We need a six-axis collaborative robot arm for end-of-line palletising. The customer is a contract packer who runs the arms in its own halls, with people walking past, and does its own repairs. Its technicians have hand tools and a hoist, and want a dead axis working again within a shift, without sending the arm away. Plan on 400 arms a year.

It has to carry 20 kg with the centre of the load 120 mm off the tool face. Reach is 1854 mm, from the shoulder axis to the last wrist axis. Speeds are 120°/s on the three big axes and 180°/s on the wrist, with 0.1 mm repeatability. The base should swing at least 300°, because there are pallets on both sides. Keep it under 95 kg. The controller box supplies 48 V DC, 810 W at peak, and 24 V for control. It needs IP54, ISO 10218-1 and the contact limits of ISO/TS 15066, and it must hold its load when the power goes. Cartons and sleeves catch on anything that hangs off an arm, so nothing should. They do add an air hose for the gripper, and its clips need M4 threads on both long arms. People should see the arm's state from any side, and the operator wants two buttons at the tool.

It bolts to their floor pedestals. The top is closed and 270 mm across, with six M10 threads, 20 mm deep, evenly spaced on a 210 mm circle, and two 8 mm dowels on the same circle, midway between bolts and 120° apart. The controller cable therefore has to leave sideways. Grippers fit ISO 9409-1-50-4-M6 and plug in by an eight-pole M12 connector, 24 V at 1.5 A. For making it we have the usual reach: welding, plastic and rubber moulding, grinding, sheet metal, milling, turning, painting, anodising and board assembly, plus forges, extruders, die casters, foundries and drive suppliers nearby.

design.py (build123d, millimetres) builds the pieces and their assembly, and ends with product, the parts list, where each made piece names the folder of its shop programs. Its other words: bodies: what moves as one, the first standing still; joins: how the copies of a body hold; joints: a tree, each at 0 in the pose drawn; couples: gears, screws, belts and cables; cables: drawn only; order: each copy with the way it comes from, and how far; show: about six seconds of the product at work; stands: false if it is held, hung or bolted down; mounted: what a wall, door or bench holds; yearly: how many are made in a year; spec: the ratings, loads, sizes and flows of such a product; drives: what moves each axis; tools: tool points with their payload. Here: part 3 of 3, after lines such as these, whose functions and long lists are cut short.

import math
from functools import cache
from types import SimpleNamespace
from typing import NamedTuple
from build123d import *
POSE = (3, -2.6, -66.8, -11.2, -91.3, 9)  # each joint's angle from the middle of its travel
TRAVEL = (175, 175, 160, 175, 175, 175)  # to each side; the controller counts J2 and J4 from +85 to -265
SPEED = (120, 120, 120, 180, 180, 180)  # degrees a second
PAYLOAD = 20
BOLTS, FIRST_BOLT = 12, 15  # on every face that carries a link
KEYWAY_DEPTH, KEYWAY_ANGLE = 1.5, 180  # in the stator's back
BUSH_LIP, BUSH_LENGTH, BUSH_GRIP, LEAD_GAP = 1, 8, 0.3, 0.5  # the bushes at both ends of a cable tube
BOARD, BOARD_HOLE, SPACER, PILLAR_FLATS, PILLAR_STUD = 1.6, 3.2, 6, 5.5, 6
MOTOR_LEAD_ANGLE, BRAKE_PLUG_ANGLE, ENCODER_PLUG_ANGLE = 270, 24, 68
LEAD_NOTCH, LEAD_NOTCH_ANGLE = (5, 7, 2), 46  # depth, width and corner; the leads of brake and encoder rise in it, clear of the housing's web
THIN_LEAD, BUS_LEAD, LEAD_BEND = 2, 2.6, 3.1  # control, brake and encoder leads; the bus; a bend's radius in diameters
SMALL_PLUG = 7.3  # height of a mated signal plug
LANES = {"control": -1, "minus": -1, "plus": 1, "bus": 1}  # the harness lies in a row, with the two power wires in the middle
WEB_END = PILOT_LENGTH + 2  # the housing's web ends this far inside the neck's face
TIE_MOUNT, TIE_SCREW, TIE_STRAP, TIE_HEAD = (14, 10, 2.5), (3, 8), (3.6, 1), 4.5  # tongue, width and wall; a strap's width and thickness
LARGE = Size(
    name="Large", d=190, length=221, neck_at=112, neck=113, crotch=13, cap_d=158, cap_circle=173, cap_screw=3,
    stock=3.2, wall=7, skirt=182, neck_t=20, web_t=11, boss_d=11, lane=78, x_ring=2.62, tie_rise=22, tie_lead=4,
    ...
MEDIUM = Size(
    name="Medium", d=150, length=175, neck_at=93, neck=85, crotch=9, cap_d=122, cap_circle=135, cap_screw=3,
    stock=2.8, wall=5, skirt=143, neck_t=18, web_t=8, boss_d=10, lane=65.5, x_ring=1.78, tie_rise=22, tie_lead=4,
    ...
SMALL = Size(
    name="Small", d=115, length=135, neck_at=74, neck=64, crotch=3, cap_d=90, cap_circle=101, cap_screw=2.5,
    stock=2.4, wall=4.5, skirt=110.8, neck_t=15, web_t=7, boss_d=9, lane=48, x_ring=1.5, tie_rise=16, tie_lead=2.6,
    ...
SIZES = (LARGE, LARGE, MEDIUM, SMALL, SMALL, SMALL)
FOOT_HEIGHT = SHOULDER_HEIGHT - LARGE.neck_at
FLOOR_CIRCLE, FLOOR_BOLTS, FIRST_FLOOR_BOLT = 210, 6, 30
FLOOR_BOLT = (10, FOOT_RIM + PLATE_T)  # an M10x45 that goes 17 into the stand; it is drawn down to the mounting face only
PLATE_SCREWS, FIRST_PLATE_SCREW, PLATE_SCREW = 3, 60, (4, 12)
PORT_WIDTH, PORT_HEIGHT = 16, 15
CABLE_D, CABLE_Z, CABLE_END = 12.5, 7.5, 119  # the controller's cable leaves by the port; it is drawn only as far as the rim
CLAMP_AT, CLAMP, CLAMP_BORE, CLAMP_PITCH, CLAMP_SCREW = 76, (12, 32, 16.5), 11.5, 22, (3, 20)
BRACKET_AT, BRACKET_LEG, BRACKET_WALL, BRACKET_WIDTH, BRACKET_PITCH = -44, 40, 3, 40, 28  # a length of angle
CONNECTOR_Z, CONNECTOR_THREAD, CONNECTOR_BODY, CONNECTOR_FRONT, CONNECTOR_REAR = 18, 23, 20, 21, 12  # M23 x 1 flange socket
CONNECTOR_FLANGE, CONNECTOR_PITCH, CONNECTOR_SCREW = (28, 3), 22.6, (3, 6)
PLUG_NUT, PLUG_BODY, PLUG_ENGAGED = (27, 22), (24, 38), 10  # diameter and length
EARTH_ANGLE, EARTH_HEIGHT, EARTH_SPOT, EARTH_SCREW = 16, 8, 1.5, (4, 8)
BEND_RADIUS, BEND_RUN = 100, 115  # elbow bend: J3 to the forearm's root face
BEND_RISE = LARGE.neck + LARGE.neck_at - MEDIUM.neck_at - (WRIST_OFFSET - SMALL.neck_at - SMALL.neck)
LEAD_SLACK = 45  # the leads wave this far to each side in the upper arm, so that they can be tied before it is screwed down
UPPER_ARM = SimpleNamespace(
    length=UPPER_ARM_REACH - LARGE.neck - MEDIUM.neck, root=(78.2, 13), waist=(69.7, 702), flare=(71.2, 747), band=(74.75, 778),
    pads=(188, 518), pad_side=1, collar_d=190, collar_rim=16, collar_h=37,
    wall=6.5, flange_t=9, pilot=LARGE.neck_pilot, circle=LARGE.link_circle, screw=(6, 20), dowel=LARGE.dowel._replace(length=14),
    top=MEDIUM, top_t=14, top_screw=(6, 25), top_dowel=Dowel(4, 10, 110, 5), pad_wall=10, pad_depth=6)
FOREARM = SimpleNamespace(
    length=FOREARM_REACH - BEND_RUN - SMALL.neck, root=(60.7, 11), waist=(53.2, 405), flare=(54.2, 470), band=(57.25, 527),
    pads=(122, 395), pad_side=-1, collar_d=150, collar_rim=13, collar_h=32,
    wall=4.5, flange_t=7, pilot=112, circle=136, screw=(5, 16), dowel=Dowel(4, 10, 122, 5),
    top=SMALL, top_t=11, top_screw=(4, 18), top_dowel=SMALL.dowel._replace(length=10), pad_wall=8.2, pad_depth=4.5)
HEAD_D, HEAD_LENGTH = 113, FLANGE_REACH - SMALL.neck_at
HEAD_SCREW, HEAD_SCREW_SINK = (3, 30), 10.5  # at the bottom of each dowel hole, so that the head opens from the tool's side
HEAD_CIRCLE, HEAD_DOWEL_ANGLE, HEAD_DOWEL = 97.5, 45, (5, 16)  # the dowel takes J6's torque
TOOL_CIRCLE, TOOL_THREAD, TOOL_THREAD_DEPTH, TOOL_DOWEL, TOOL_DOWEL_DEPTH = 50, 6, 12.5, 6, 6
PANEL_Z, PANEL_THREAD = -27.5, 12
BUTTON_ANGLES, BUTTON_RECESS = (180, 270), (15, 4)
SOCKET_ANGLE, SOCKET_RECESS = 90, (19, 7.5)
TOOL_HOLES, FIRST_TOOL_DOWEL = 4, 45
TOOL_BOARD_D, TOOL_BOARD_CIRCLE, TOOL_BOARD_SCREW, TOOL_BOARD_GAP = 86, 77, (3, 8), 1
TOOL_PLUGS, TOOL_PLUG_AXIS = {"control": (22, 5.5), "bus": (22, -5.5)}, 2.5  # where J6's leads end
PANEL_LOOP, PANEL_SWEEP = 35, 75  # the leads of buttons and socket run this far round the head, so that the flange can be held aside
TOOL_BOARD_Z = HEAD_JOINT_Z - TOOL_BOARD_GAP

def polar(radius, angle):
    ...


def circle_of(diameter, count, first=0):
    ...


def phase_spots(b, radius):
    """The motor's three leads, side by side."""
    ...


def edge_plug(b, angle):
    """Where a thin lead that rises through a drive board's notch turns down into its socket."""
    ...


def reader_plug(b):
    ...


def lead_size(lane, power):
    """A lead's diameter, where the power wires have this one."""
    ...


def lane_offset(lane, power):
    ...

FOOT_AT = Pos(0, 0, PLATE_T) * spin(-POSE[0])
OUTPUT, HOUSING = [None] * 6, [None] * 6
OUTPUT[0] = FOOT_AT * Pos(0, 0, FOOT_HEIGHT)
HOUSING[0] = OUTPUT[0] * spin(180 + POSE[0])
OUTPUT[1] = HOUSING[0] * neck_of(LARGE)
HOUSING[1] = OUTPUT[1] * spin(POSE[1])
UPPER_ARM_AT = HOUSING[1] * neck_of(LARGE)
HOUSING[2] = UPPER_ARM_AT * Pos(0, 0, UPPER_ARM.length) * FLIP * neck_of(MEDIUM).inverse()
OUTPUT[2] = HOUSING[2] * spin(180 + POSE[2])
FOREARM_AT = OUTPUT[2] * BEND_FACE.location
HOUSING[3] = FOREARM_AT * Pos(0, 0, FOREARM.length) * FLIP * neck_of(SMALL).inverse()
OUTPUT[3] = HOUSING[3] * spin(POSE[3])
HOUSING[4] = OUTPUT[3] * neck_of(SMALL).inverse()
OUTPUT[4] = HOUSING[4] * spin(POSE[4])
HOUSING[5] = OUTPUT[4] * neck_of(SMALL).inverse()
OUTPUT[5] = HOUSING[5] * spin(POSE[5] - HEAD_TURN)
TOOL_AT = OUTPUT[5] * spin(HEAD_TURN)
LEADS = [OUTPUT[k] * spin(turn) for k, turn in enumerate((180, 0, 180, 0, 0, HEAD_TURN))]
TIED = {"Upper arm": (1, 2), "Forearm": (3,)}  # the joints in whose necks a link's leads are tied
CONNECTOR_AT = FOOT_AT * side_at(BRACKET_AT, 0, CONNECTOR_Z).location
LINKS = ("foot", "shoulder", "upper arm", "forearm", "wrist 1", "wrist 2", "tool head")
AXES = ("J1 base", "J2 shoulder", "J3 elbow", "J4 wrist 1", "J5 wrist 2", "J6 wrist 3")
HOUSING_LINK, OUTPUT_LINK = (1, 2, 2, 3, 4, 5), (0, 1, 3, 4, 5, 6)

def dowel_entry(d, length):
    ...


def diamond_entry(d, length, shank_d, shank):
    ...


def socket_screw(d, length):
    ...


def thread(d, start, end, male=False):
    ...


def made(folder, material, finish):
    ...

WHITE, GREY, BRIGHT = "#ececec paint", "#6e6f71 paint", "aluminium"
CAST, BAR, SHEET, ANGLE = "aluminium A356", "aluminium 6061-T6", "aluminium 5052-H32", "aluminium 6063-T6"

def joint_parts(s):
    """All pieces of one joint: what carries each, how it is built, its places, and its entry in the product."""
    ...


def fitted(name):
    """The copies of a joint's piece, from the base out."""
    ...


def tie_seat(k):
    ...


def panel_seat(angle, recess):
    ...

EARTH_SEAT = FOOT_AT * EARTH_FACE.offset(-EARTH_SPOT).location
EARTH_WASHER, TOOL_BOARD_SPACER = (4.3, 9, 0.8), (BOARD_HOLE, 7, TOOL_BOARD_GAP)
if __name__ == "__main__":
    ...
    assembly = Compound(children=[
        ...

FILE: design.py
        *fitted("Large rear inner ring"),  # Large rear inner ring
        *fitted("Large brake disc"),  # Large brake disc
        *fitted("Large motor magnet ring"),  # Large motor magnet ring
        *fitted("Large inner race"),  # Large inner race
        *fitted("Large circular spline"),  # Large circular spline
        *fitted("Large spline dowel"),  # Large spline dowel
        *fitted("Large O-ring"),  # Large O-ring
        *fitted("Large motor adapter"),  # Large motor adapter
        *fitted("Large shaft seal"),  # Large shaft seal
        *fitted("Large spline screw"),  # Large spline screw
        *fitted("Large front outer ring"),  # Large front outer ring
        *fitted("Large snap ring"),  # Large snap ring
        *fitted("Large web dowel"),  # Large web dowel
        *fitted("Large stator"),  # Large stator
        *fitted("Large key screw"),  # Large key screw
        *fitted("Large rear outer ring"),  # Large rear outer ring
        *fitted("Large wave washer"),  # Large wave washer
        *fitted("Large motor cup"),  # Large motor cup
        *fitted("Joint cup screw"),  # Joint cup screw
        *fitted("Large housing"),  # Large housing
        *fitted("Large web screw"),  # Large web screw
        *fitted("Large brake"),  # Large brake
        *fitted("Large brake screw"),  # Large brake screw
        *fitted("Large pillar"),  # Large pillar
        *fitted("Arm encoder board"),  # Arm encoder board
        *fitted("Joint board spacer"),  # Joint board spacer
        *fitted("Arm drive board"),  # Arm drive board
        *fitted("Large board bush"),  # Large board bush
        *fitted("Joint board screw"),  # Joint board screw
        *fitted("Large cap gasket"),  # Large cap gasket
        *fitted("Large cap"),  # Large cap
        *fitted("Large cap ring"),  # Large cap ring
        *fitted("Large cap screw"),  # Large cap screw
        *fitted("Large heat bar"),  # Large heat bar
        *fitted("Large heat pad"),  # Large heat pad
        *fitted("Large bridge pad"),  # Large bridge pad
        *fitted("Large heat bar screw"),  # Large heat bar screw
        *fitted("Medium flange dowel"),  # Medium flange dowel
        *fitted("Medium output flange"),  # Medium output flange
        *fitted("Medium cable tube"),  # Medium cable tube
        *fitted("Medium tube bush"),  # Medium tube bush
        *fitted("Medium seam seal"),  # Medium seam seal
        *fitted("Medium flexspline"),  # Medium flexspline
        *fitted("Medium outer race"),  # Medium outer race
        *fitted("Medium flange screw"),  # Medium flange screw
        *fitted("Medium steady inner ring"),  # Medium steady inner ring
        *fitted("Medium gear bolt"),  # Medium gear bolt
        *fitted("Medium output magnet ring"),  # Medium output magnet ring
        *fitted("Medium wave generator"),  # Medium wave generator
        *fitted("Medium motor shaft"),  # Medium motor shaft
        *fitted("Medium tube seal"),  # Medium tube seal
        *fitted("Medium steady outer ring"),  # Medium steady outer ring
        *fitted("Medium cam screw"),  # Medium cam screw
        *fitted("Medium front inner ring"),  # Medium front inner ring
        *fitted("Medium rotor"),  # Medium rotor
        *fitted("Medium rear inner ring"),  # Medium rear inner ring
        *fitted("Medium brake disc"),  # Medium brake disc
        *fitted("Medium motor magnet ring"),  # Medium motor magnet ring
        *fitted("Medium inner race"),  # Medium inner race
        *fitted("Medium circular spline"),  # Medium circular spline
        *fitted("Medium spline dowel"),  # Medium spline dowel
        *fitted("Medium O-ring"),  # Medium O-ring
        *fitted("Medium motor adapter"),  # Medium motor adapter
        *fitted("Medium shaft seal"),  # Medium shaft seal
        *fitted("Medium spline screw"),  # Medium spline screw
        *fitted("Medium front outer ring"),  # Medium front outer ring
        *fitted("Medium snap ring"),  # Medium snap ring
        *fitted("Medium web dowel"),  # Medium web dowel
        *fitted("Medium stator"),  # Medium stator
        *fitted("Medium key screw"),  # Medium key screw
        *fitted("Medium rear outer ring"),  # Medium rear outer ring
        *fitted("Medium wave washer"),  # Medium wave washer
        *fitted("Medium motor cup"),  # Medium motor cup
        *fitted("Medium housing"),  # Medium housing
        *fitted("Medium web screw"),  # Medium web screw
        *fitted("Medium brake"),  # Medium brake
        *fitted("Medium brake screw"),  # Medium brake screw
        *fitted("Medium pillar"),  # Medium pillar
        *fitted("Medium board bush"),  # Medium board bush
        *fitted("Medium cap gasket"),  # Medium cap gasket
        *fitted("Medium cap"),  # Medium cap
        *fitted("Medium cap ring"),  # Medium cap ring
        *fitted("Medium cap screw"),  # Medium cap screw
        *fitted("Small flange dowel"),  # Small flange dowel
        *fitted("Small output flange"),  # Small output flange
        *fitted("Small cable tube"),  # Small cable tube
        *fitted("Small tube bush"),  # Small tube bush
        *fitted("Small seam seal"),  # Small seam seal
        *fitted("Small flexspline"),  # Small flexspline
        *fitted("Small outer race"),  # Small outer race
        *fitted("Small flange screw"),  # Small flange screw
        *fitted("Small steady inner ring"),  # Small steady inner ring
        *fitted("Small gear bolt"),  # Small gear bolt
        *fitted("Small output magnet ring"),  # Small output magnet ring
        *fitted("Small wave generator"),  # Small wave generator
        *fitted("Small motor shaft"),  # Small motor shaft
        *fitted("Small tube seal"),  # Small tube seal
        *fitted("Small steady outer ring"),  # Small steady outer ring
        *fitted("Small cam screw"),  # Small cam screw
        *fitted("Small front inner ring"),  # Small front inner ring
        *fitted("Small rotor"),  # Small rotor
        *fitted("Small rear inner ring"),  # Small rear inner ring
        *fitted("Small brake disc"),  # Small brake disc
        *fitted("Small motor magnet ring"),  # Small motor magnet ring
        *fitted("Small inner race"),  # Small inner race
        *fitted("Small circular spline"),  # Small circular spline
        *fitted("Small spline dowel"),  # Small spline dowel
        *fitted("Small O-ring"),  # Small O-ring
        *fitted("Small motor adapter"),  # Small motor adapter
        *fitted("Small shaft seal"),  # Small shaft seal
        *fitted("Small spline screw"),  # Small spline screw
        *fitted("Small front outer ring"),  # Small front outer ring
        *fitted("Small snap ring"),  # Small snap ring
        *fitted("Small web dowel"),  # Small web dowel
        *fitted("Small stator"),  # Small stator
        *fitted("Small key screw"),  # Small key screw
        *fitted("Small rear outer ring"),  # Small rear outer ring
        *fitted("Small wave washer"),  # Small wave washer
        *fitted("Small motor cup"),  # Small motor cup
        *fitted("Small housing"),  # Small housing
        *fitted("Small web screw"),  # Small web screw
        *fitted("Small brake"),  # Small brake
        *fitted("Small brake screw"),  # Small brake screw
        *fitted("Small pillar"),  # Small pillar
        *fitted("Wrist encoder board"),  # Wrist encoder board
        *fitted("Wrist drive board"),  # Wrist drive board
        *fitted("Small board bush"),  # Small board bush
        *fitted("Small cap gasket"),  # Small cap gasket
        *fitted("Small cap"),  # Small cap
        *fitted("Small cap ring"),  # Small cap ring
        *fitted("Small cap screw"),  # Small cap screw
    ])


# ================================================================ the product
def point(frame, x=0.0, y=0.0, z=0.0):
    return [round(v, 3) for v in (frame * Pos(x, y, z)).position]


def way(frame, x=0.0, y=0.0, z=1.0):
    return [round(v, 6) for v in ((frame * Pos(x, y, z)).position - frame.position).normalized()]


def numbered(name, count, before=0):
    return [f"{name}-{before + n + 1}" for n in range(count)]


def copies(k, *roles):
    """The names of these pieces' copies in joint k."""
    names = []
    for role in roles:
        part = joint_parts(SIZES[k])[role]
        before = sum(len(joint_parts(s)[role].places) for s in SIZES[:k] if joint_parts(s)[role].name == part.name)
        names += numbered(part.name, len(part.places), before)
    return names


def side_of(k, side):
    return copies(k, *(role for role, part in joint_parts(SIZES[k]).items() if part.side == side))


def tie_parts(name, k):
    return [f"{name} {role}-{TIED[name].index(k) + 1}" for role in ("tie mount", "tie screw", "cable tie")]


def link_parts(name, collar):
    return [f"{name}-1", f"{collar}-1", f"{name} root dowel-1", f"{name} top dowel-1", *numbered(f"{name} root screw", BOLTS), *numbered(f"{name} top screw", BOLTS),
            *[copy for k in TIED[name] for copy in tie_parts(name, k)]]


def link_entries(name, collar, link):
    return {
        name: made(name.lower().replace(" ", "_"), CAST, WHITE),
        collar: made(collar.lower().replace(" ", "_"), "silicone", "#78797b rubber"),
        f"{name} root screw": socket_screw(*link.screw),
        f"{name} top screw": socket_screw(*link.top_screw),
        f"{name} root dowel": diamond_entry(*link.dowel.pin),
        f"{name} top dowel": diamond_entry(*link.top_dowel.pin),
        f"{name} tie mount": {"bought": f"right-angle cable tie mount for M{TIE_SCREW[0]}, {link.top.tie_rise} high", "material": "PA6", "finish": "black plastic"},
        f"{name} tie screw": socket_screw(*TIE_SCREW),
        f"{name} cable tie": {"bought": f"cable tie {TIE_STRAP[0]} wide, heat stabilised", "material": "PA6", "finish": "black plastic", "flexible": True}}


bodies = {link: [] for link in LINKS}
bodies["foot"] += ["Foot-1", "Foot plate-1"]
bodies["upper arm"] += link_parts("Upper arm", "Shoulder collar")
bodies["forearm"] += ["Elbow bend-1", *link_parts("Forearm", "Elbow collar")]
bodies["tool head"] += ["Head base-1", "Light ring-1", "Tool flange-1", "Head dowel-1", "Tool board-1", "Tool socket-1", *numbered("Button", len(BUTTON_ANGLES)),
                        "Tool board bush-1", *numbered("Head screw", TOOL_HOLES), *numbered("Tool board spacer", TOOL_HOLES), *numbered("Tool board screw", TOOL_HOLES)]

MATES = ("Foot-1", "Large housing-1", "Elbow bend-1", "Small housing-2", "Small housing-3", "Head base-1")
# All screws of the joints and links are class 12.9 and go in with thread locker; the faces that they clamp get flange sealant, and so does the foot's on its plate.
# The castings are A356-T6, and the torques suit their seats and threads: M10 40, M8 30, M6 14, M5 8, M4 4 and M3 1.3 N m.
# The cap screws draw their ring onto foam, and are kept by their thread locker: M3 0.2 and M2.5 0.15 N m.
# Friction alone (0.15) then holds, in N m at the flexspline, the circular spline and the web: 1760, 1880 and 2030 in J1 and J2, 950, 960 and 1010 in J3,
# 460, 460 and 290 in the wrist. The web also has a round dowel, which bears half as much again or more. Flexspline, circular spline and the links' ends
# are centred by their pilots and only clocked by a diamond pin, which is pressed in with its lands across the line to the axis.
# Round dowels are m6 in reamed holes and are drawn at their nominal size
PRESSED = (("tube bush", "cable tube"), ("board bush", "drive board"), ("tube seal", "motor shaft"), ("front inner ring", "motor shaft"), ("rotor", "motor shaft"),
           ("rear inner ring", "motor shaft"), ("shaft seal", "motor adapter"), ("front outer ring", "motor adapter"),
           ("spline dowel", "motor adapter"), ("web dowel", "motor adapter"), ("stator", "motor cup"), ("wave washer", "motor cup"))
# with retaining compound against a shoulder; the rings with a medium grade, so that a puller takes them off, and the cable tube in place, with a wicking grade
BONDED = (("cable tube", "output flange"), ("steady outer ring", "motor shaft"), ("output magnet ring", "cable tube"), ("motor magnet ring", "motor shaft"))
joins = [["Shoulder collar-1", "Upper arm-1", "press"], ["Elbow collar-1", "Forearm-1", "press"], ["Head dowel-1", "Tool flange-1", "press"],
         ["Port grommet-1", "Controller cable-1", "press"], ["Controller cable-1", "Cable clamp top-1", "clamp"], ["Tool board bush-1", "Tool board-1", "press"],
         *[[*tie_parts(name, k)[::-2], "tie"] for name, necks in TIED.items() for k in necks],
         *[[spacer, "Tool board-1", "glue"] for spacer in numbered("Tool board spacer", TOOL_HOLES)],
         ["Upper arm root dowel-1", "Large housing-2", "press"], ["Upper arm top dowel-1", "Medium housing-1", "press"],
         ["Forearm root dowel-1", "Elbow bend-1", "press"], ["Forearm top dowel-1", "Small housing-1", "press"]]
joints, couples, drives = [], [], []
for k, s in enumerate(SIZES):
    housing, motor, carried = LINKS[HOUSING_LINK[k]], f"J{k + 1} motor", HOUSING_LINK[k] > k
    bodies[housing] += side_of(k, "housing")
    bodies[LINKS[OUTPUT_LINK[k]]] += side_of(k, "output") + side_of(k, "leads")
    bodies[motor] = side_of(k, "rotor")
    joins += [[*copies(k, *pair), "press"] for pair in PRESSED] + [[*copies(k, "flange dowel"), MATES[k], "press"]]
    joins += [[*copies(k, *pair), "glue"] for pair in BONDED + (("bridge pad", "heat bar"), ("heat pad", "heat bar")) * (s is LARGE)]
    axis = {"type": "hinge", "at": point(HOUSING[k], z=s.z_spline / 2), "axis": way(HOUSING[k])}
    joints += [{"name": AXES[k], "on": LINKS[k], "moves": LINKS[k + 1], **axis, "range": [-TRAVEL[k] - POSE[k], TRAVEL[k] - POSE[k]]},
               {"name": motor, "on": housing, "moves": motor, **axis, "at": point(HOUSING[k], z=s.z_stack)}]
    # the flexspline turns against the motor; J1 and J2 stand on it, so their housings turn with the motor
    couples += [{"follows": motor, "drive": AXES[k], "ratio": s.ratio if carried else -s.ratio, "between": copies(k, "wave generator", "flexspline"), "unit": True}]
    # Rated is the reducer's highest average torque (the cube mean over a cycle), peak its repeated peak. With the arm level and 20 kg held 120 from the flange,
    # J2 carries 813 N m, and the 334 up to its peak start or stop 141 kg m2 at 135 degrees/s2. J3 carries 307: over rated, which the cycle's mean must keep, and well under peak.
    # At 75 % efficiency the motors give 840 and 384 N m for good, and J2's peak takes 77 A. The brakes hold 1280 and 640 N m; a stop by brake alone while
    # lowering that load puts 1330 and 630 through the gears, and never more than 1710 and 850, under their momentary 2033 and 892.
    drives += [{"joint": AXES[k], "by": copies(k, "stator", "rotor"), "rated": s.rated, "peak": s.peak, "speed": SPEED[k], "brake": True}]


# ---------------------------------------------------------------- order of assembly
def put(names, direction=None, travel=0):
    step = {"put": [names] if isinstance(names, str) else names}
    return {**step, "from": direction, "travel": travel} if direction else step


def joint_steps(k):
    """A drive is built and run in on the bench, then bolted to the face against which it turns; the housing goes over it. Undone the same way, it comes out whole.

    Bearings and rotor are pressed on while the shaft stands on its flange; the steady bearing is bonded in only after that. The shaft seal follows
    from the gear's side, in plain view and back first, so that the track's round edge opens its lip the way it points. A fitting cone on the cable
    tube's end opens the tube seal, and is taken off at the rear. The cup is lowered on two long guide pins, which stand in the web screws' threads
    and keep the stator off the magnets. Until the cup is screwed down the cable tube stands dry in its flange, so that the steady bearing lines it up.
    Only then, with the output at mid-travel, is it pushed onto its shoulder and bonded from the link's side; it cures before the motor turns.
    The tube's bush sits on its section of the harness, and is drawn in behind it.
    """
    s, up, down, name = SIZES[k], way(HOUSING[k]), way(HOUSING[k], z=-1), f"J{k + 1}"
    far = s.length + 10

    def lower(*roles):
        return put(copies(k, *roles), up, far)

    def lift(*roles):
        return put(copies(k, *roles), down, far)

    def group(first, *steps):
        return [{"group": f"{name} {first}", "steps": [put(copies(k, first)), *steps]}, put(f"@{name} {first}", up, far)]

    rotor = group("motor shaft", *group("motor adapter", lift("spline dowel"), lower("front inner ring", "front outer ring"), lower("snap ring")),
                  lower("rotor"), lower("rear inner ring", "rear outer ring"), lift("shaft seal"), lift("steady inner ring", "steady outer ring"), lift("tube seal"),
                  lift("wave generator"), lift("cam screw"))
    cup = group("motor cup", lift("wave washer"), lift("stator"), put(copies(k, "key screw"), way(HOUSING[k], *polar(1, KEYWAY_ANGLE), 0), far))
    cooling = [*group("heat bar", lift("bridge pad"), lower("heat pad")), lower("heat bar screw")] if s is LARGE else []
    drive = group("output flange", lower("cable tube"), {"put": copies(k, "seam seal"), "in_place": "opened"},
                  lower("flexspline", "outer race", "inner race", "circular spline"), lift("flange screw"), lower("O-ring"),
                  *rotor, lower("spline screw"), lower("web dowel"), *cup, lower("cup screw"),
                  lower("brake", "brake disc"), lower("brake screw"), lower("motor magnet ring"), lower("output magnet ring"),
                  lower("pillar"), lower("encoder board"), lower("board spacer"), lower("drive board"), lower("board screw"), *cooling, *[lift("tube bush")] * (s is not MEDIUM))
    return [lower("flange dowel"), *drive, lower("gear bolt"), lower("housing"), lower("web screw")]


def cap_steps(k):
    """The caps go on last, when the harness is plugged in. Each section is threaded before its face is closed; the leads have no step of their own"""
    return [put(copies(k, role), way(HOUSING[k]), 45) for role in ("board bush", "cap gasket", "cap", "cap ring", "cap screw")]


def tie_steps(name, k):
    (mount, screw, tie), out = tie_parts(name, k), way(tie_seat(k))
    return [put(mount, out, 25), put(screw, out, 25), {"put": [tie], "in_place": "tied"}]


def link_steps(name, link, frame):
    """A link goes onto the neck of the joint at its top, and is screwed from inside with a long driver."""
    down = way(frame, z=-1)
    return [*tie_steps(name, TIED[name][-1]), put(f"{name} top dowel-1", down, 20), put(f"{name}-1", down, 30), put(numbered(f"{name} top screw", BOLTS), down, link.length + 30)]


def closing_steps(name, collar, link, frame):
    """A group is screwed on at its link's root flange; the collar is then stretched over the screws."""
    up = way(frame)
    screws = [{"put": [screw], "path": [[30 * v for v in up], [30 * v for v in way(frame, x, y, 0)], [100 * v for v in up]]}
              for screw, (x, y) in zip(numbered(f"{name} root screw", BOLTS), circle_of(link.circle, BOLTS))]
    return [put(f"{name} root dowel-1", up, 20), put(f"@{name.lower()} group", up, 30), *screws, {"put": [f"{collar}-1"], "in_place": "opened"}]


tool_up, tool_down = way(TOOL_AT), way(TOOL_AT, z=-1)
# J6's leads are plugged into the tool board while it lies open; the flange is then held beside it on the loops of its own three leads
head_steps = [
    {"group": "tool board", "steps": [put("Tool board-1"), put(numbered("Tool board spacer", TOOL_HOLES), tool_up, 20)]},
    put("@tool board", tool_down, 30), put(numbered("Tool board screw", TOOL_HOLES), tool_down, 30), put("Tool board bush-1", tool_down, 30),
    {"group": "flange", "steps": [
        put("Tool flange-1"), put("Head dowel-1", tool_up, 20), put("Light ring-1", tool_up, 20), put("Tool socket-1", way(panel_seat(SOCKET_ANGLE, SOCKET_RECESS)), 25),
        *[put(f"Button-{n + 1}", way(panel_seat(angle, BUTTON_RECESS)), 25) for n, angle in enumerate(BUTTON_ANGLES)]]},
    put("@flange", tool_down, 30), put(numbered("Head screw", TOOL_HOLES), tool_down, 45)]
# the controller's cable is plugged in and clamped on the foot plate, which comes off with its three screws
inlet_steps = [
    {"group": "connector", "steps": [put("Connector bracket-1"), put("Base connector-1", way(CONNECTOR_AT), 25), put(numbered("Connector screw", 4), way(CONNECTOR_AT), 30)]},
    put("@connector", [0, 0, 1], 20), put(numbered("Bracket screw", 2), [0, 0, 1], 45), put("Cable clamp base-1", [0, 0, 1], 20),
    {"put": ["Base plug-1", "Controller cable-1"], "path": [[(PLUG_ENGAGED + 2) * v for v in way(CONNECTOR_AT)], [0, 0, 45]]},
    {"put": ["Port grommet-1"], "in_place": "opened"}, put("Cable clamp top-1", [0, 0, 1], 20), put(numbered("Cable clamp screw", 2), [0, 0, 1], 45)]
# the forearm's leads hang from J4; they are pulled through the bend and J3's tube, and draw its bush in
elbow_bush = {"put": copies(2, "tube bush"), "path": [[BEND_RISE * v for v in way(OUTPUT[2], z=-1)], [(BEND_RUN + 30) * v for v in way(FOREARM_AT)]]}
order = [
    put("Foot plate-1"), *inlet_steps, put("Foot-1", [0, 0, 1], 50),
    put(numbered("Plate screw", PLATE_SCREWS), [0, 0, -1], 20), put("Earth washer-1", way(EARTH_SEAT), 15), put("Earth screw-1", way(EARTH_SEAT), 15),
    put(numbered("Floor bolt", FLOOR_BOLTS), [0, 0, 1], 140), *joint_steps(0), *joint_steps(1), *tie_steps("Upper arm", 1),
    {"group": "upper arm group", "steps": [put("Elbow bend-1"), *joint_steps(2), *link_steps("Upper arm", UPPER_ARM, UPPER_ARM_AT)]},
    *closing_steps("Upper arm", "Shoulder collar", UPPER_ARM, UPPER_ARM_AT),
    {"group": "forearm group", "steps": [put("Head base-1"), *joint_steps(5), *joint_steps(4), *joint_steps(3), *link_steps("Forearm", FOREARM, FOREARM_AT)]},
    elbow_bush, *closing_steps("Forearm", "Elbow collar", FOREARM, FOREARM_AT), *head_steps, *[step for k in range(6) for step in cap_steps(k)]]


# ---------------------------------------------------------------- cables
def run(link, frame, corners, radius):
    """Points and directions along straight pieces that are joined by bends of one radius."""
    corners = [Vector(*c) for c in corners]
    points = [(corners[0], corners[1] - corners[0])]
    for a, b, c in zip(corners, corners[1:], corners[2:]):
        u, v = (b - a).normalized(), (c - b).normalized()
        half = math.radians(u.get_angle(v)) / 2
        before = radius * math.tan(half)
        bend = [(b - u * before, u), (b + (v - u).normalized() * radius * (1 / math.cos(half) - 1), u + v), (b + v * before, v)]
        points += [p for p in bend if (p[0] - points[-1][0]).length > 1]
    points = [p for p in points if (p[0] - corners[-1]).length > 1] + [(corners[-1], corners[-1] - corners[-2])]
    return [[LINKS[link], point(frame, *p), way(frame, *d)] for p, d in points]


def backward(points):
    return [[link, place, [-v for v in direction]] for link, place, direction in reversed(points)]


def over_to_socket(k, side, lane, power, x, y):
    """The corners by which a thin lead that rises at x, y arches over into its upright socket. J1 and J2 are fed through their tubes, the others through their necks."""
    b, fed = SIZES[k].boards, (side == "tube") == (HOUSING_LINK[k] > k)
    socket, high = (b.bus_in if fed else b.bus_out, SMALL_PLUG) if lane == "bus" else (getattr(b, f"{side}_control"), b.control_plug)
    plug = SIZES[k].z_drive + BOARD + high
    top = plug + LEAD_BEND * lead_size(lane, power)
    return [(x, y, top), (*socket, top), (*socket, plug)]


def neck_run(k, lane, power):
    """From the drive board, over its edge, down beside the motor and out to the neck's face, or on over the tie mount."""
    s, b, side, bend = SIZES[k], SIZES[k].boards, lane_offset(lane, power), LEAD_BEND * lead_size(lane, power)
    axis = s.z_drive + BOARD + b.power_axis
    flat = [(b.neck_power[0], LANES[lane] * b.power_pitch / 2, axis), (s.lane, side, axis)]
    start = flat if lane in ("minus", "plus") else over_to_socket(k, "neck", lane, power, s.lane, side)[::-1]
    end = s.neck - WEB_END + TIE_MOUNT[0] if k in sum(TIED.values(), ()) else max(s.neck - 6, s.lane + bend)
    return run(HOUSING_LINK[k], HOUSING[k], [*start, (s.lane, side, s.neck_at), (end, side, s.neck_at)], bend)


def tube_run(k, lane, power):
    """From the output flange up the tube and over to the drive board. Between their two bushes the leads lie in a bow that gives them slack to twist."""
    s, b, side, bend = SIZES[k], SIZES[k].boards, -lane_offset(lane, power), LEAD_BEND * lead_size(lane, power)
    z, (x, y), (knee, reach) = s.z_drive + BOARD, b.tube_power, b.power_loop
    x, wider = x + LANES[lane] * b.power_pitch / 2, (power + LEAD_GAP) * (lane == "minus")
    top, axis = z + BUSH_LIP + bend, z + b.power_axis
    loop = [(0, side, top), (knee + wider / 2, reach + wider, (2 * top + axis) / 3), (x, reach + wider, axis), (x, y, axis)]
    corners = loop if lane in ("minus", "plus") else over_to_socket(k, "tube", lane, power, 0, side)
    output, housing = (OUTPUT_LINK[k], LEADS[k]), (HOUSING_LINK[k], HOUSING[k])
    bow = [[LINKS[link], point(frame, out, side, share * s.z_rings), way(frame)] for (link, frame), out, share in ((output, 0, -0.02), (output, 0, 0.06), (output, s.bow, 0.3), (housing, -s.bow, 0.7))]
    return bow + run(*housing, [(0, side, s.z_rings), *corners], bend)


def hops(lane):
    """One lead of the harness, in its sections from the foot to the tool head: diameter and points."""
    base, arm, wrist = LARGE.lead, LARGE.tie_lead, SMALL.lead
    side, rear, radius = lane_offset(lane, wrist), BRACKET_AT - CONNECTOR_REAR, LEAD_BEND * base
    back, over = rear - radius - 2, CONNECTOR_Z + 2 * radius + 5
    inlet = run(0, FOOT_AT, [(x, lane_offset(lane, base), z) for x, z in ((rear, CONNECTOR_Z), (back, CONNECTOR_Z), (back, over), (0, over), (0, FOOT_HEIGHT - 15))], radius)
    # the row turns over once between the upper arm's two ties, where nothing moves
    turn_over = [[LINKS[2], point(UPPER_ARM_AT * Pos(LEAD_SLACK * (-1) ** n, 0), *polar(lane_offset(lane, arm), 45 * (n - 2)), n * UPPER_ARM.length / 4), way(UPPER_ARM_AT)] for n in (1, 2, 3)]
    bend = run(3, OUTPUT[2], [(0, side, -10), (0, side, -BEND_RISE), (BEND_RUN + 20, side, -BEND_RISE)], 80)
    sections = [
        (base, inlet + tube_run(0, lane, base)),
        (base, neck_run(0, lane, base) + tube_run(1, lane, base)),
        (arm, neck_run(1, lane, arm) + turn_over + backward(neck_run(2, lane, arm))),
        (wrist, backward(tube_run(2, lane, wrist)) + bend + backward(neck_run(3, lane, wrist))),
        *[(wrist, backward(neck_run(k + 1, lane, wrist) + tube_run(k, lane, wrist))) for k in (3, 4)]]
    if lane in TOOL_PLUGS:
        (x, y), face, radius = TOOL_PLUGS[lane], TOOL_BOARD_Z - BOARD, LEAD_BEND * lead_size(lane, wrist)
        low, axis = face - BUSH_LIP - radius, face - TOOL_PLUG_AXIS
        corners = [(0, -side, TOOL_BOARD_Z + 5), (0, -side, low), (radius + 3, -side, low), (x - 3, y, axis), (x, y, axis)]
        sections += [(wrist, backward(tube_run(5, lane, wrist)) + run(6, TOOL_AT, corners, radius))]
    return [(lead_size(lane, power), points) for power, points in sections]


def joint_leads(k):
    """The motor's leads rise straight to their socket; those of brake and encoder pass the boards' notch and turn over into theirs. The plugs are left out"""
    s, b, link, frame = SIZES[k], SIZES[k].boards, HOUSING_LINK[k], HOUSING[k]
    plug, bend = s.z_drive + BOARD + SMALL_PLUG, LEAD_BEND * THIN_LEAD
    ends = zip(phase_spots(b, s.phase_at), phase_spots(b, b.motor_plug_at))
    leads = [{"d": s.phase_d, "finish": "blue rubber", "through": [[LINKS[link], point(frame, *spot, z), way(frame)] for spot, z in zip(spots, (s.z_stack_top + s.winding, s.z_drive - b.motor_plug[2]))]}
             for spots in ends]
    r = (b.d - LEAD_NOTCH[0]) / 2
    apart, reader = math.degrees((THIN_LEAD + LEAD_GAP) / 2 / r), s.z_reader - SMALL_PLUG
    brake = [(*polar(s.brake_d / 2, LEAD_NOTCH_ANGLE - apart), s.z_rings - 5)]
    encoder = [(*reader_plug(b), reader), (*reader_plug(b), reader - bend)]
    for start, side, angle in ((brake, -1, BRAKE_PLUG_ANGLE), (encoder, 1, ENCODER_PLUG_ANGLE)):
        notch, socket = polar(r, LEAD_NOTCH_ANGLE + side * apart), edge_plug(b, angle)
        corners = [*start, (*notch, start[-1][2]), (*notch, plug + bend), (*socket, plug + bend), (*socket, plug)]
        leads.append({"d": THIN_LEAD, "finish": "grey rubber", "through": run(link, frame, corners, bend)})
    return leads


def panel_lead(angle, back, d):
    """From a button or the tool socket, in a loop round the head, to the tool board."""
    loop = [polar(back, angle), polar(PANEL_LOOP - 1.5, angle), *[polar(PANEL_LOOP, angle + n * PANEL_SWEEP / 3) for n in (1, 2, 3)]]
    corners = [*[(x, y, PANEL_Z) for x, y in loop], (*loop[-1], TOOL_BOARD_Z - BOARD - SMALL_PLUG)]
    return {"d": d, "finish": "grey rubber", "through": run(6, TOOL_AT, corners, LEAD_BEND * d)}


# Supply and signals; all come from the controller through its clamped cable and the locked base connector, and pass from drive board to drive board.
# Each joint twists its section only between the two bushes of its tube; in the links the leads are tied, and lie in a braided sleeve that is left out
#   24 V AUX, 2.3 A, fused at 3 A in the controller, by one core of the yellow control lead (0.35 mm2). It stays on at a stop. Each drive board makes
#     3.3 V, 0.3 A for its controller and bus and 5 V, 0.15 A for its encoder board from it. From J6 it goes on, with a return, to the tool board,
#     which gives the tool socket 24 V, 1.5 A through an electronic fuse. That limits at 1.6 to 1.9 A and opens after 16 ms, so that no fault of the tool
#     brings AUX over 2.7 A or a 2 A contact over its rating; the tool's two outputs have self-protected switches.
#   24 V RELEASE, 2.4 A, fused at 3 A, by the control lead's other core: the brake coils, and 12 V, 0.03 A on each board for its gate drivers.
#     The stop button opens the 48 V contactor and this rail. No motor can feed it, so the gates go dead and the brakes close, whatever the firmware does.
#     A key on the controller turns it on without the 48 V, so that a joint can be freed and moved by hand.
#   Bus: the green lead, into the IN socket of every drive board and on to the tool board.
#   Each motor: three blue leads to its drive board's bridge (6 mm2 for 80 A peak, 2 s, in J1 and J2, 3.3 mm2 for 36 A in J3, 1.3 mm2 for 24 A in the wrist);
#     the two fine wires of its thermistor lie along them, in the same plug. A second thermistor stands beside the bridge.
#   Each brake: a grey two-core lead to its drive board's brake switch, which is read back; a 33 V clamp lets the coil's current die fast.
#   Each pair of magnet rings: read to 18 bits or more by the encoder board, with a grey lead to the drive board.
#   Buttons and tool socket: a grey lead each to the tool board.
cables = [{"d": d, "finish": f"{colour} rubber", "through": points} for lane, colour in zip(LANES, ("yellow", "black", "red", "green")) for d, points in hops(lane)]
cables += [lead for k in range(6) for lead in joint_leads(k)]
cables += [panel_lead(angle, HEAD_D / 2 - BUTTON_RECESS[1] - 12, 1.6) for angle in BUTTON_ANGLES] + [panel_lead(SOCKET_ANGLE, HEAD_D / 2 - SOCKET_RECESS[1] - 9, 2)]


def moves(*angles):
    return dict(zip(AXES, angles))


CORD_SET = f"hybrid cable {CABLE_D} with M23 screw-locked plug, 2 x 6 mm2, 2 x 0.35 mm2 and a screened quad"
product = {
    "name": "Six-axis collaborative robot arm, 20 kg",
    "yearly": 400,
    "pieces": {
        "Foot plate": made("foot_plate", SHEET, "#2b2b2d paint"),
        "Foot": made("foot", CAST, WHITE),
        "Plate screw": {"bought": "ISO10642 M{}x{}".format(*PLATE_SCREW)},
        "Floor bolt": {"bought": f"socket head anchor bolt M{FLOOR_BOLT[0]}, class 8.8, zinc plated", "material": "alloy steel 42CrMo4", "finish": "zinc steel"},
        "Connector bracket": made("connector_bracket", ANGLE, BRIGHT),
        "Bracket screw": socket_screw(*CONNECTOR_SCREW),
        "Base connector": {"bought": "M23 hybrid flange connector, screw-locked, 2 x 30 A (60 A peak) 48 V, 2 x 3 A 24 V and 4 data poles, IP67", "material": "zinc", "finish": "nickel", "grams": 55,
                           "threads": [thread(CONNECTOR_THREAD, (0, 0, CONNECTOR_FRONT), (0, 0, CONNECTOR_FRONT - PLUG_ENGAGED - 2), True)]},
        "Connector screw": socket_screw(*CONNECTOR_SCREW),
        "Base plug": {"bought": CORD_SET, "material": "zinc", "finish": "nickel", "grams": 110, "threads": [thread(CONNECTOR_THREAD, (0, 0, 0), (0, 0, PLUG_ENGAGED))]},
        "Controller cable": {"bought": CORD_SET, "material": "TPU", "finish": "black rubber"},
        "Cable clamp base": {"bought": f"strain relief clamp for a {CABLE_D} cable, lower half", "material": "PA6-GF30", "finish": "black plastic"},
        "Cable clamp top": {"bought": f"strain relief clamp for a {CABLE_D} cable, upper half", "material": "PA6-GF30", "finish": "black plastic"},
        "Cable clamp screw": socket_screw(*CLAMP_SCREW),
        "Port grommet": {"bought": f"split U-shaped grommet for a {PORT_WIDTH} slot and a {CABLE_D} cable", "material": "rubber NBR", "finish": "black rubber"},
        "Earth washer": {"bought": f"ISO7089 M{EARTH_SCREW[0]}"},
        "Earth screw": {"bought": "ISO7380 M{}x{}".format(*EARTH_SCREW)},
        **link_entries("Upper arm", "Shoulder collar", UPPER_ARM),
        "Elbow bend": made("elbow_bend", CAST, WHITE),
        **link_entries("Forearm", "Elbow collar", FOREARM),
        "Head base": made("head_base", BAR, BRIGHT),
        "Light ring": made("light_ring", "silicone", "#dff5ee rubber"),
        "Tool flange": made("tool_flange", BAR, BRIGHT),
        "Head dowel": dowel_entry(*HEAD_DOWEL),
        "Head screw": socket_screw(*HEAD_SCREW),
        "Tool board": made("tool_board", "FR4", "green plastic"),
        "Tool board spacer": {"bought": "self-adhesive spacer {}x{}x{}".format(*TOOL_BOARD_SPACER), "material": "PA6", "finish": "white plastic"},
        "Tool board screw": socket_screw(*TOOL_BOARD_SCREW),
        "Tool board bush": joint_parts(SMALL)["board bush"].entry,
        "Button": {"bought": "push button M12, 24 V 0.1 A, IP65", "material": "PA6", "finish": "black plastic", "grams": 5, "threads": [thread(PANEL_THREAD, (0, 0, 0), (0, 0, -10), True)]},
        "Tool socket": {"bought": "panel socket M12, 8 poles, 30 V 2 A", "material": "brass C360", "finish": "nickel", "grams": 14, "threads": [thread(PANEL_THREAD, (0, 0, 0), (0, 0, -6.5), True)]},
        **{part.name: part.entry for s in SIZES for part in joint_parts(s).values()},
    },
    "bodies": bodies,
    "joins": joins,
    "joints": joints,
    "couples": couples,
    "drives": drives,
    "tools": [{"on": "Tool flange-1", "at": point(TOOL_AT, z=-HEAD_LENGTH), "payload_kg": PAYLOAD}],
    "cables": cables,
    "order": order,
    "show": [
        {"move": moves(-35, -12, -36, -16, 1, -90), "seconds": 1.2},
        {"move": moves(-35, -24, -42, -34, 1, -90), "seconds": 0.7},
        {"move": moves(20, -4, -22, 6, 45, 0), "seconds": 1.2},
        {"move": moves(75, -30, -32, -30, 1, 95), "seconds": 1.3},
        {"move": moves(0, 0, 0, 0, 0, 0), "seconds": 1.6}],
    "stands": False,
    "mounted": ["Foot plate-1", *numbered("Floor bolt", FLOOR_BOLTS)],
    "spec": {"grams": 85000, "volts": 48, "watts": 810, "ip": 54, "mates": [["Tool flange-1", f"PCD {TOOL_CIRCLE}"], ["Foot-1", f"PCD {FLOOR_CIRCLE}"]]},
}
